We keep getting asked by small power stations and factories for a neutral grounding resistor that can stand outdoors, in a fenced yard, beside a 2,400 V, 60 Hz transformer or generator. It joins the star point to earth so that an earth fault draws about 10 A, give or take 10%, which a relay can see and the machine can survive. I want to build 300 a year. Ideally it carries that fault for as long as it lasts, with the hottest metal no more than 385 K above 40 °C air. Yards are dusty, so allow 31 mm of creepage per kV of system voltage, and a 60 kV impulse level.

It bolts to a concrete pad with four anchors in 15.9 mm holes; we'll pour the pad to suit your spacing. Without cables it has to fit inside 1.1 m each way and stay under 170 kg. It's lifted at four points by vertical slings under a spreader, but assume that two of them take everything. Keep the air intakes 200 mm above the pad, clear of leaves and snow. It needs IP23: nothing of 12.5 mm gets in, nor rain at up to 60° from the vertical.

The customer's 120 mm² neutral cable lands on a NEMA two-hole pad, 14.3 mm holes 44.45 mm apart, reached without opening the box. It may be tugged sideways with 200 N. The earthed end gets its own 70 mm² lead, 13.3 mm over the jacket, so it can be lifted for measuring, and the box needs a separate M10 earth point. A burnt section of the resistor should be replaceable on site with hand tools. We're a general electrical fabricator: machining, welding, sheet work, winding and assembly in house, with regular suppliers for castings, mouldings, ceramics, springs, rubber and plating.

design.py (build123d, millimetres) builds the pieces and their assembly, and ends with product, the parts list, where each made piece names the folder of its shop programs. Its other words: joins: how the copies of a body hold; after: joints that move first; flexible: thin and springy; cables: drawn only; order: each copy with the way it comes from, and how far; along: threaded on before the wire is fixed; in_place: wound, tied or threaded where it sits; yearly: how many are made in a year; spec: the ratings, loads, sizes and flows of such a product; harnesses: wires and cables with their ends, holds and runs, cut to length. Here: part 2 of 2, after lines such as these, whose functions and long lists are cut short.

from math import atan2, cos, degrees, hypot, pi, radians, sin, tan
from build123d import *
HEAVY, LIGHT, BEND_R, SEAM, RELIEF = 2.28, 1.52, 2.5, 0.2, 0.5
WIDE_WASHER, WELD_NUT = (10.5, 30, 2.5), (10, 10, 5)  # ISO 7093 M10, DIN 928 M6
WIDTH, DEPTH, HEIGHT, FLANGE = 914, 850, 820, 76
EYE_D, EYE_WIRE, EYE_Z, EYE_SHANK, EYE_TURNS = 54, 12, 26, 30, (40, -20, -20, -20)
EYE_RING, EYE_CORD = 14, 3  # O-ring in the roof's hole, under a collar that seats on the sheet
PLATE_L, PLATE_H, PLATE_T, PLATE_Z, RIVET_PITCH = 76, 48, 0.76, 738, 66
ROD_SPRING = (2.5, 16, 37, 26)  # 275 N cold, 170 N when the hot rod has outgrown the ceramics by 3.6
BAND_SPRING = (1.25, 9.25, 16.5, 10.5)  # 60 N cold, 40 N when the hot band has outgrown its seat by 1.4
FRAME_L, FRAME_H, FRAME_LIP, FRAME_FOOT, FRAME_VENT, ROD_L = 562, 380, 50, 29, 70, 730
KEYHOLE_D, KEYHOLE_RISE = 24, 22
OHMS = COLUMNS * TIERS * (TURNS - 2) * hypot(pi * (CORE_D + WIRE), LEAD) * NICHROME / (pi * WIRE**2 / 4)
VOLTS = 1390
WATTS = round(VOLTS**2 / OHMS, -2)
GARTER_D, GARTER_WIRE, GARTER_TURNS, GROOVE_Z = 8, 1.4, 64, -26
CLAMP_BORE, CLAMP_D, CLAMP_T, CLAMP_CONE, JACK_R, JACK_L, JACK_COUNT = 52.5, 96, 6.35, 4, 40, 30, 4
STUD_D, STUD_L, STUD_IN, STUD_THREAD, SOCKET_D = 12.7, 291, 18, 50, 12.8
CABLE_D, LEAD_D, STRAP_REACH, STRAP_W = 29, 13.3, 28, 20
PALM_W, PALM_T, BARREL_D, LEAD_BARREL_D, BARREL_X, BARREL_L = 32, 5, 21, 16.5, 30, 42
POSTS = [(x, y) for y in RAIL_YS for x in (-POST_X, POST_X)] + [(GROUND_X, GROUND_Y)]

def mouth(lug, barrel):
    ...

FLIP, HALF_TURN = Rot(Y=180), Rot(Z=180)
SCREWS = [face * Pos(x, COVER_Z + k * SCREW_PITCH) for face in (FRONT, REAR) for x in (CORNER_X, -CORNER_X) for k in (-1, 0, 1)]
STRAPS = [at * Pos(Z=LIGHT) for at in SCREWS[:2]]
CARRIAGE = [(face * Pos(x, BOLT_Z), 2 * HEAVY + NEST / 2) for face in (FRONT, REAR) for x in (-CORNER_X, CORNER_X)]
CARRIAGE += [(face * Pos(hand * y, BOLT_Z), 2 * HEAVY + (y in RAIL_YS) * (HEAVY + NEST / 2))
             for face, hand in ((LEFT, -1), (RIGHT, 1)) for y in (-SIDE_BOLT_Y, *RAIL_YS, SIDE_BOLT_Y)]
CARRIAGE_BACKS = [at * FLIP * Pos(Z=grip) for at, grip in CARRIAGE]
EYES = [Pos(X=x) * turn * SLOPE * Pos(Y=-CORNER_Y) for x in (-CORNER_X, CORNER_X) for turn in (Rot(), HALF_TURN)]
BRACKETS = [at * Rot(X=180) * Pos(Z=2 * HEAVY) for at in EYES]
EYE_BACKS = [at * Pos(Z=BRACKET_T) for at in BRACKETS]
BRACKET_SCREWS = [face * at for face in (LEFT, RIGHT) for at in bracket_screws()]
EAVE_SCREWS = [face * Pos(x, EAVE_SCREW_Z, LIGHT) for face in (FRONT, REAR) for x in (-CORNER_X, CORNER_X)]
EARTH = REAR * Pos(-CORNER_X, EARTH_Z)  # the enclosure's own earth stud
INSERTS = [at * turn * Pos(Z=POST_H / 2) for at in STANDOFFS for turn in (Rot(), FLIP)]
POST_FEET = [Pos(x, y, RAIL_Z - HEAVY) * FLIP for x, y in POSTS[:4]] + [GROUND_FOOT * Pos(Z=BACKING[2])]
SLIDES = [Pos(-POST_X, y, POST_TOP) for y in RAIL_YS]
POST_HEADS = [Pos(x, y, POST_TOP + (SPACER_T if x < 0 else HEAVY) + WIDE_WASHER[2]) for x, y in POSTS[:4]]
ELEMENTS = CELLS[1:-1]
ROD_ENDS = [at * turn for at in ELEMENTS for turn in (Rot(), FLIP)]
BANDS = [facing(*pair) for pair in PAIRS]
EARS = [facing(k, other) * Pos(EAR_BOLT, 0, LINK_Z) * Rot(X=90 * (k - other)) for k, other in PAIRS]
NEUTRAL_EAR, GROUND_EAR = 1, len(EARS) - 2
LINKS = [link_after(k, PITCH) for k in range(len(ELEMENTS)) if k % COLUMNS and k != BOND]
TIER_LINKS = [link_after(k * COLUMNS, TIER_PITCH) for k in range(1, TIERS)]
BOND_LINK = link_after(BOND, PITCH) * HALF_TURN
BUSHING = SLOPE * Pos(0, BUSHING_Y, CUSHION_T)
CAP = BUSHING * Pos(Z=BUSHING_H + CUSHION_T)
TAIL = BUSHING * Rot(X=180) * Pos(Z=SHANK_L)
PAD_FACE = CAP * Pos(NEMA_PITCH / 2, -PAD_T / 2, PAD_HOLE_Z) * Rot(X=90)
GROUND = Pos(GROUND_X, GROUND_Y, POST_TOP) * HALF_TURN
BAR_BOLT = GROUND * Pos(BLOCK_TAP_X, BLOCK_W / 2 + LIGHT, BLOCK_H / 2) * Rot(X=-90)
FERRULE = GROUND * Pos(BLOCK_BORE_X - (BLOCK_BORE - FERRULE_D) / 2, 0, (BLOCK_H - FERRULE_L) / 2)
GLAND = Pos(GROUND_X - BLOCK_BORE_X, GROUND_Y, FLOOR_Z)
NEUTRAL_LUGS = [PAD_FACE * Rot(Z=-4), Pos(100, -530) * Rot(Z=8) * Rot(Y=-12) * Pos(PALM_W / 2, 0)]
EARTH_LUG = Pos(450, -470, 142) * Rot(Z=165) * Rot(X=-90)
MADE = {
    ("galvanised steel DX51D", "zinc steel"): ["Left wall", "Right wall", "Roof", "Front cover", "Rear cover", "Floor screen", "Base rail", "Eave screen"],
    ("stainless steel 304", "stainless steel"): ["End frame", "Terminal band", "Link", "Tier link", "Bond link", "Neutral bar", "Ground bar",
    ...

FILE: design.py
BOUGHT = {
    "ISO4017 M6x16": ["Cover screw", "Eave screw", "Bracket screw", "Jumper bolt", "Bond bolt"], "ISO4017 M6x35": ["Band bolt"], f"ISO4017 M6x{JACK_L}": ["Clamp screw"],
    "ISO4017 M10x20": ["Standoff bolt"], "ISO4017 M10x35": ["Earth stud", "Terminal bolt"], "ISO4017 M12x35": ["Pad bolt"], "ISO4026 M10x16": ["Set screw"],
    "ISO4032 M6": ["Band nut", "Bond nut", "Clamp lock nut"], "ISO4032 M10": ["Rod nut", "Frame nut", "Earth nut"], "ISO4035 M10": ["Setting nut", "Back nut"],
    "ISO4032 M12": ["Carriage nut", "Eye nut", "Stud nut", "Pad nut"],
    "ISO7089 M6": ["Cover washer", "Eave washer", "Bracket washer"], "ISO7089 M10": ["Rod washer"], "ISO7089 M12": ["Stud washer", "Pad washer"],
    "conical washer DIN 6796 M6": ["Band spring washer", "Bond spring washer", "Jumper spring washer"],
    "conical washer DIN 6796 M12": ["Carriage spring washer", "Eye spring washer", "Stud spring washer", "Pad spring washer"],
    "DIN137 M10": ["Standoff spring washer", "Earth spring washer", "Terminal spring washer"],
    "CLINCH M6": ["Clinch nut"], f"RIVET 3x{PLATE_T + LIGHT:g}": ["Rivet"], f"ROD M10x{ROD_L}": ["Tie rod"],
}


def thread(d, pitch, start, end, male=True):
    return [{"male": male, "d": d, "pitch": pitch, "from": [0, 0, start], "to": [0, 0, end]}]


def put(name, way, travel, *numbers):
    return {"put": [name] if name[0] == "@" else [f"{name}-{n}" for n in numbers or [1]], "from": way, "travel": travel}


def stack(names, places, first=1, reach=None):
    """Puts these pieces one on the other at each place, along its z; a hand brings them from about halfway to the point reach."""
    return [{"put": [f"{name}-{n}"], "path": [at.z_axis.direction * 40] + ([(reach - at.position) / 2] if reach else [])}
            for n, at in enumerate(places, first) for name in names]


def group(name, steps, way, travel):
    return [{"group": name, "steps": steps}, put("@" + name, way, travel)]


X, Y, Z = Vector(1, 0, 0), Vector(0, 1, 0), Vector(0, 0, 1)
UPRIGHT = BUSHING.z_axis.direction


def standoff_steps(n):
    # A jig holds each insert square and at its height while the cement is poured into the open gap round it
    steps = [put("Standoff insulator", Z, 100, n)]
    for k, way in ((2 * n - 1, Z), (2 * n, -Z)):
        steps += [put("Standoff insert", way, 40, k), {"put": [f"Cement-{k}"], "in_place": "poured"}]
    return group(f"standoff {n}", steps, Z, 100)


def band_steps(n, way):
    ear = EARS[n - 1]
    return group(f"band {n}", [put("Terminal band", Z, 100, n), *stack(["Weld nut"], [ear], n)], way, 50) + stack(["Band spring", "Band bolt"], [ear * FLIP], n)


def element_steps(n):
    ends = ((2 * n - 1, X), (2 * n, -X))
    return group(f"element {n}", [
        put("Element core", Z, 100, n), *[step for k, way in ends for step in band_steps(k, way)],
        {"put": [f"Resistance wire-{n}"], "in_place": "wound"},
        *[put("End insulator", way, 80, k) for k, way in ends], put("Tie rod", X, ROD_L, n),
        *[put(name, way, 50, k) for k, way in ends for name in ("Mica washer", "Rod washer")], put("Rod nut", X, 40, n),
        *[put(name, -X, 70, n) for name in ("Rod spring", "Setting nut", "Back nut")]], -X, ROD_L) + [put("Frame nut", X, 40, 2 * n - 1)]


def ear_nuts(*ears):
    return [step for k in ears for step in stack(["Band spring washer", "Band nut"], [EARS[k]], k + 1)]


def lug_end(copy, lug, at, barrel):
    return {"on": copy, "drawn": lug, "by": "ring M12", "at": mouth(at, barrel).position, "out": at.x_axis.direction}


def coil_spring(size):
    return {"bought": "compression spring, alloy X-750, wire {}, outside {}, free length {}".format(*size), "material": "nickel alloy", "finish": "stainless steel"}


LEAD_COIL = Spline((273, -314, 175), (325, -355, 90), (345, -420, 45), (315, -470, 20), (250, -485, 10), (170, -480, 11),
                   (108, -462, 38), (90, -447, 98), (112, -441, 158), (168, -441, 188), (245, -443, 183), (315, -446, 156))
EVERY = range(1, len(ELEMENTS) + 1)
product = {
    "name": "Neutral grounding resistor, 1390 V, 10 A, 140 ohm",
    "yearly": 300,
    "pieces": {
        **{name: {"folder": name.lower().replace(" ", "_"), "material": material, "finish": finish}
           for (material, finish), names in MADE.items() for name in names},
        **{name: {"bought": size, "material": "stainless steel 304", "finish": "stainless steel"} for size, names in BOUGHT.items() for name in names},
        "Carriage bolt": {"bought": "short-neck carriage bolt M12x25", "material": "stainless steel 304", "finish": "stainless steel", "threads": thread(12, 1.75, -3.5, -25)},
        "Eyebolt": {"bought": "forged shoulder eyebolt M12x30", "material": "steel", "finish": "zinc steel", "threads": thread(12, 1.75, 0, -EYE_SHANK)},
        "Weld nut": {"bought": "square weld nut DIN 928 M6", "material": "stainless steel 304", "finish": "stainless steel", "threads": thread(6, 1, 0, WELD_NUT[2], False)},
        "Rod spring": coil_spring(ROD_SPRING),
        "Band spring": coil_spring(BAND_SPRING),
        "Stud disc springs": {"bought": "four disc springs DIN 2093 A25 in series, 17-7PH, free length 8.2",
                              "material": "stainless spring steel 301", "finish": "stainless steel"},
        "Garter spring": {"bought": f"bushing garter spring, wire {GARTER_WIRE}, coil {GARTER_D}, bore 38 free", "material": "stainless spring steel 301", "finish": "stainless steel", "flexible": True},
        "Eye gasket": {"bought": f"ORING {EYE_RING}x{EYE_CORD}", "material": "silicone", "finish": "black rubber"},
        "Foot washer": {"bought": "large washer ISO 7093 M10", "material": "stainless steel 304", "finish": "stainless steel"},
        "Gland": {"bought": "cable gland M25x1.5, silicone seal 11 to 17", "material": "brass", "finish": "nickel", "threads": thread(25, 1.5, 0, -9)},
        "Gland nut": {"bought": "gland lock nut M25x1.5", "material": "brass", "finish": "nickel", "threads": thread(25, 1.5, 0, 4, False)},
        "Cable strap": {"bought": "one-hole cable clip 29 mm", "material": "steel", "finish": "zinc steel"},
        "Neutral lug": {"bought": "compression lug 120 mm2 M12", "material": "copper", "finish": "tin"},
        "Earth lug": {"bought": "compression lug 70 mm2, NEMA two-hole", "material": "copper", "finish": "tin"},
        "Ferrule": {"bought": "wire-end ferrule 70 mm2", "material": "copper", "finish": "tin"},
        "Shrink sleeve": {"bought": "heat-shrink sleeve 33/8", "material": "rubber", "finish": "black rubber"},  # fluoroelastomer, drawn shrunk
    },
    "joins": [
        *[[f"Clinch nut-{n}", "Left wall-1" if at.position.X < 0 else "Right wall-1", "press"] for n, at in enumerate(SCREWS, 1)],
        *[[f"Cement-{n}", other, "glue"] for n in range(1, len(INSERTS) + 1) for other in (f"Standoff insert-{n}", f"Standoff insulator-{(n + 1) // 2}")],
        *[[f"Terminal band-{2 * n - k}", f"Element core-{n}", "clamp"] for n in EVERY for k in (0, 1)],
        *[[f"Terminal band-{2 * n - k}", f"Resistance wire-{n}", "weld"] for n in EVERY for k in (0, 1)],  # TIG
        *[[f"Weld nut-{n}", f"Terminal band-{n}", "weld"] for n in range(1, len(BANDS) + 1)],  # projection weld
        ["Bushing stud-1", "Terminal pad-1", "solder"],  # silver-brazed by torch, before plating
        *[[f"Shrink sleeve-{n}", f"Neutral lug-{n}", "press"] for n in (1, 2)],  # shrunk on by heat
    ],
    "order": [
        put("Floor screen", Z, 100), put("Base rail", -Z, 60, 1, 2),
        *[step for n in range(1, len(POSTS) + 1) for step in standoff_steps(n)],
        put("Backing plate", -Z, 80), *stack(["Standoff spring washer", "Standoff bolt"], POST_FEET),
        put("Gland", -Z, 40), put("Gland nut", Z, 20),
        # The elements are nutted one by one, upright on the right frame; the left one passes over all rods by the heads of its keyholes
        *group("bank", [
            put("End frame", Z, 100), *[step for n in EVERY for step in element_steps(n)],
            {"put": ["End frame-2"], "path": [-Z * KEYHOLE_RISE, -X * 50]}, put("Frame nut", -X, 40, *[2 * n for n in EVERY]),
            *stack(["Link"], LINKS), *stack(["Tier link"], TIER_LINKS), *stack(["Bond link"], [BOND_LINK]),
            {"put": ["Ground bar-1"], "path": [Y * 20, -Z * 80]}, *ear_nuts(*[k for k in range(len(EARS)) if k != NEUTRAL_EAR]),
            put("Bond bolt", X, 40), put("Bond spring washer", -X, 20), put("Bond nut", -X, 20)], Z, 200),
        # On these spacers the left frame slides about 4.5 mm with the heat; it has no joint here
        *stack(["Slide spacer"], SLIDES), *stack(["Foot washer"], POST_HEADS),
        *stack(["Standoff spring washer", "Standoff bolt"], POST_HEADS, len(POST_FEET) + 1),
        *stack(["Ground terminal", "Terminal spring washer", "Terminal bolt"], [GROUND]), *stack(["Jumper spring washer", "Jumper bolt"], [BAR_BOLT]),
        *group("left wall", [put("Left wall", Z, 100), put("Clinch nut", Y, 20, 4, 5, 6), put("Clinch nut", -Y, 20, 7, 8, 9)], -X, 100),
        *group("right wall", [put("Right wall", Z, 100), put("Clinch nut", Y, 20, 1, 2, 3), put("Clinch nut", -Y, 20, 10, 11, 12)], X, 100),
        *stack(["Carriage bolt"], [at for at, _ in CARRIAGE]), *stack(["Carriage spring washer", "Carriage nut"], CARRIAGE_BACKS, reach=-Z * 150),
        put("Earth stud", -Y, 50), *stack(["Earth spring washer", "Earth nut"], [EARTH] * 2),
        *[{"put": [f"Eye bracket-{n}"], "path": [-Z * 10, -X * at.position.X / 2, Z * 100]} for n, at in enumerate(BRACKETS, 1)],
        *stack(["Bracket washer", "Bracket screw"], BRACKET_SCREWS),
        put("Eave screen", -Y, 50, 1), put("Eave screen", Y, 50, 2), *stack(["Eave washer", "Eave screw"], EAVE_SCREWS),
        *group("roof", [
            put("Roof", Z, 100), *stack(["Flange gasket", "Flange cushion"], [BUSHING]), put("Bushing", UPRIGHT, 140),
            put("Clamp ring", -UPRIGHT, 120), {"put": ["Garter spring-1"], "in_place": "wound"},  # laid round the groove, and its ends hooked
            *[step for n in range(1, JACK_COUNT + 1) for step in
              group(f"clamp screw {n}", [put("Clamp screw", Z, 30, n), put("Clamp lock nut", UPRIGHT, 40, n)], -UPRIGHT, 30)],
            *stack(["Cap gasket", "Cap cushion"], [CAP]),
            *group("terminal", [put("Terminal pad", Z, 100), put("Bushing stud", -UPRIGHT, 30)], UPRIGHT, STUD_L),
            put("Mica washer", -UPRIGHT, 50, len(ROD_ENDS) + 1), *stack(["Stud washer", "Stud disc springs", "Stud nut"], [TAIL])], Z, 250),
        *stack(["Eye gasket", "Eyebolt"], EYES), *stack(["Eye spring washer", "Eye nut"], EYE_BACKS, reach=Z * (HEIGHT - 40)),
        {"put": ["Neutral bar-1"], "path": [-Z * 30, -Y * 250]}, *ear_nuts(NEUTRAL_EAR),
        *stack(["Stud spring washer"], [TAIL]), *stack(["Stud nut"], [TAIL], 2),
        # Ferrule, lugs and sleeves are crimped or shrunk onto their cables first, and come in with them
        put("Ferrule", -Z, 40), put("Earth lug", X, 100), put("Set screw", -X, 30),
        *group("front cover", [put("Front cover", Z, 100), put("Nameplate", -Y, 20), put("Rivet", -Y, 20, 1, 2)], -Y, 100),
        put("Rear cover", Y, 100),
        *[step for n, at in enumerate(NEUTRAL_LUGS, 1) for step in
          group(f"lug {n}", [put("Neutral lug", Z, 100, n), put("Shrink sleeve", at.x_axis.direction, 60, n)], -Y, 60)],
        *stack(["Pad washer", "Pad bolt"], [PAD_FACE]), *stack(["Pad spring washer", "Pad nut"], [PAD_FACE * FLIP]),
        *stack(["Cable strap"], STRAPS), *stack(["Cover washer", "Cover screw"], SCREWS),
    ],
    "harnesses": [
        {"name": "Earth lead", "after": "Earth lug-1",
         "ends": {"terminal": {"on": "Ground terminal-1", "drawn": "Ferrule-1", "by": "ferrule", "at": FERRULE.position, "out": -Z, "fitted_in_place": True},
                  "grid": lug_end("Earth lug-1", "Earth lug-1", EARTH_LUG, LEAD_BARREL_D)},
         "holds": {"gland": {"by": "Gland-1", "at": GLAND.position - Z * 10, "along": -Z}},
         # The spare length lies coiled for shipping, held only by its own stiffness
         "runs": [{"via": ["terminal", 0, "gland", 0, *[LEAD_COIL @ (k / 24) for k in range(25)], "grid"], "dressed": True}],
         "wires": [["G", "terminal.1", "grid.1", "70 mm2 silicone black", 10]]},
        {"name": "Neutral cable", "after": "Pad nut-1",
         "ends": {"pad": lug_end("Terminal pad-1", "Neutral lug-1", NEUTRAL_LUGS[0], BARREL_D),
                  "star": lug_end("Neutral lug-2", "Neutral lug-2", NEUTRAL_LUGS[1], BARREL_D)},
         "holds": {f"strap {n}": {"by": f"Cable strap-{n}", "at": (at * Pos(-STRAP_REACH, 0, CABLE_D / 2)).position, "along": -Z} for n, at in enumerate(STRAPS, 1)},
         "runs": [["pad", 700, [176, -325, 968], [270, -345, 945], [345, -375, 913], [389, -425, 868], [398, -478, 812], [396, -480, 755], [394, -465, 690],
                           [392, -445, 610], "strap 2", 219, "strap 1", 385, [380, -445, 200], [341, -460, 120], [280, -500, 60], "star"]],
         "cables": [{"kind": "1x120 silicone cable", "d": CABLE_D, "from": "pad", "to": "star", "cores": [["N", "1", "1", "black", 10]]}]},
    ],
    "spec": {
        "volts": VOLTS, "amps": 10, "hz": 60, "ka": 0.01, "bil_kv": 60, "ohms": round(OHMS), "watts": WATTS, "watts_lost": WATTS,
        "cooling": "AN", "ip": 23, "grams": 153000,
        "hot": {f"Resistance wire-{n}": 425 for n in EVERY},  # the rated limit, 385 K over air at 40 C; a heat run must prove it
        "loads": [{"on": "Eyebolt-1", "newtons": 834, "way": Z}, {"on": "Terminal pad-1", "newtons": 250, "way": X}],
        "mates": [["Terminal pad-1", "NEMA pad 2"], ["Earth lug-1", "NEMA lug 2"], ["Neutral lug-2", "lug M12"], ["Earth stud-1", "stud M10"],
                  ["Floor screen-1", "gland hole M25", GLAND.position, -Z]],
    },
}
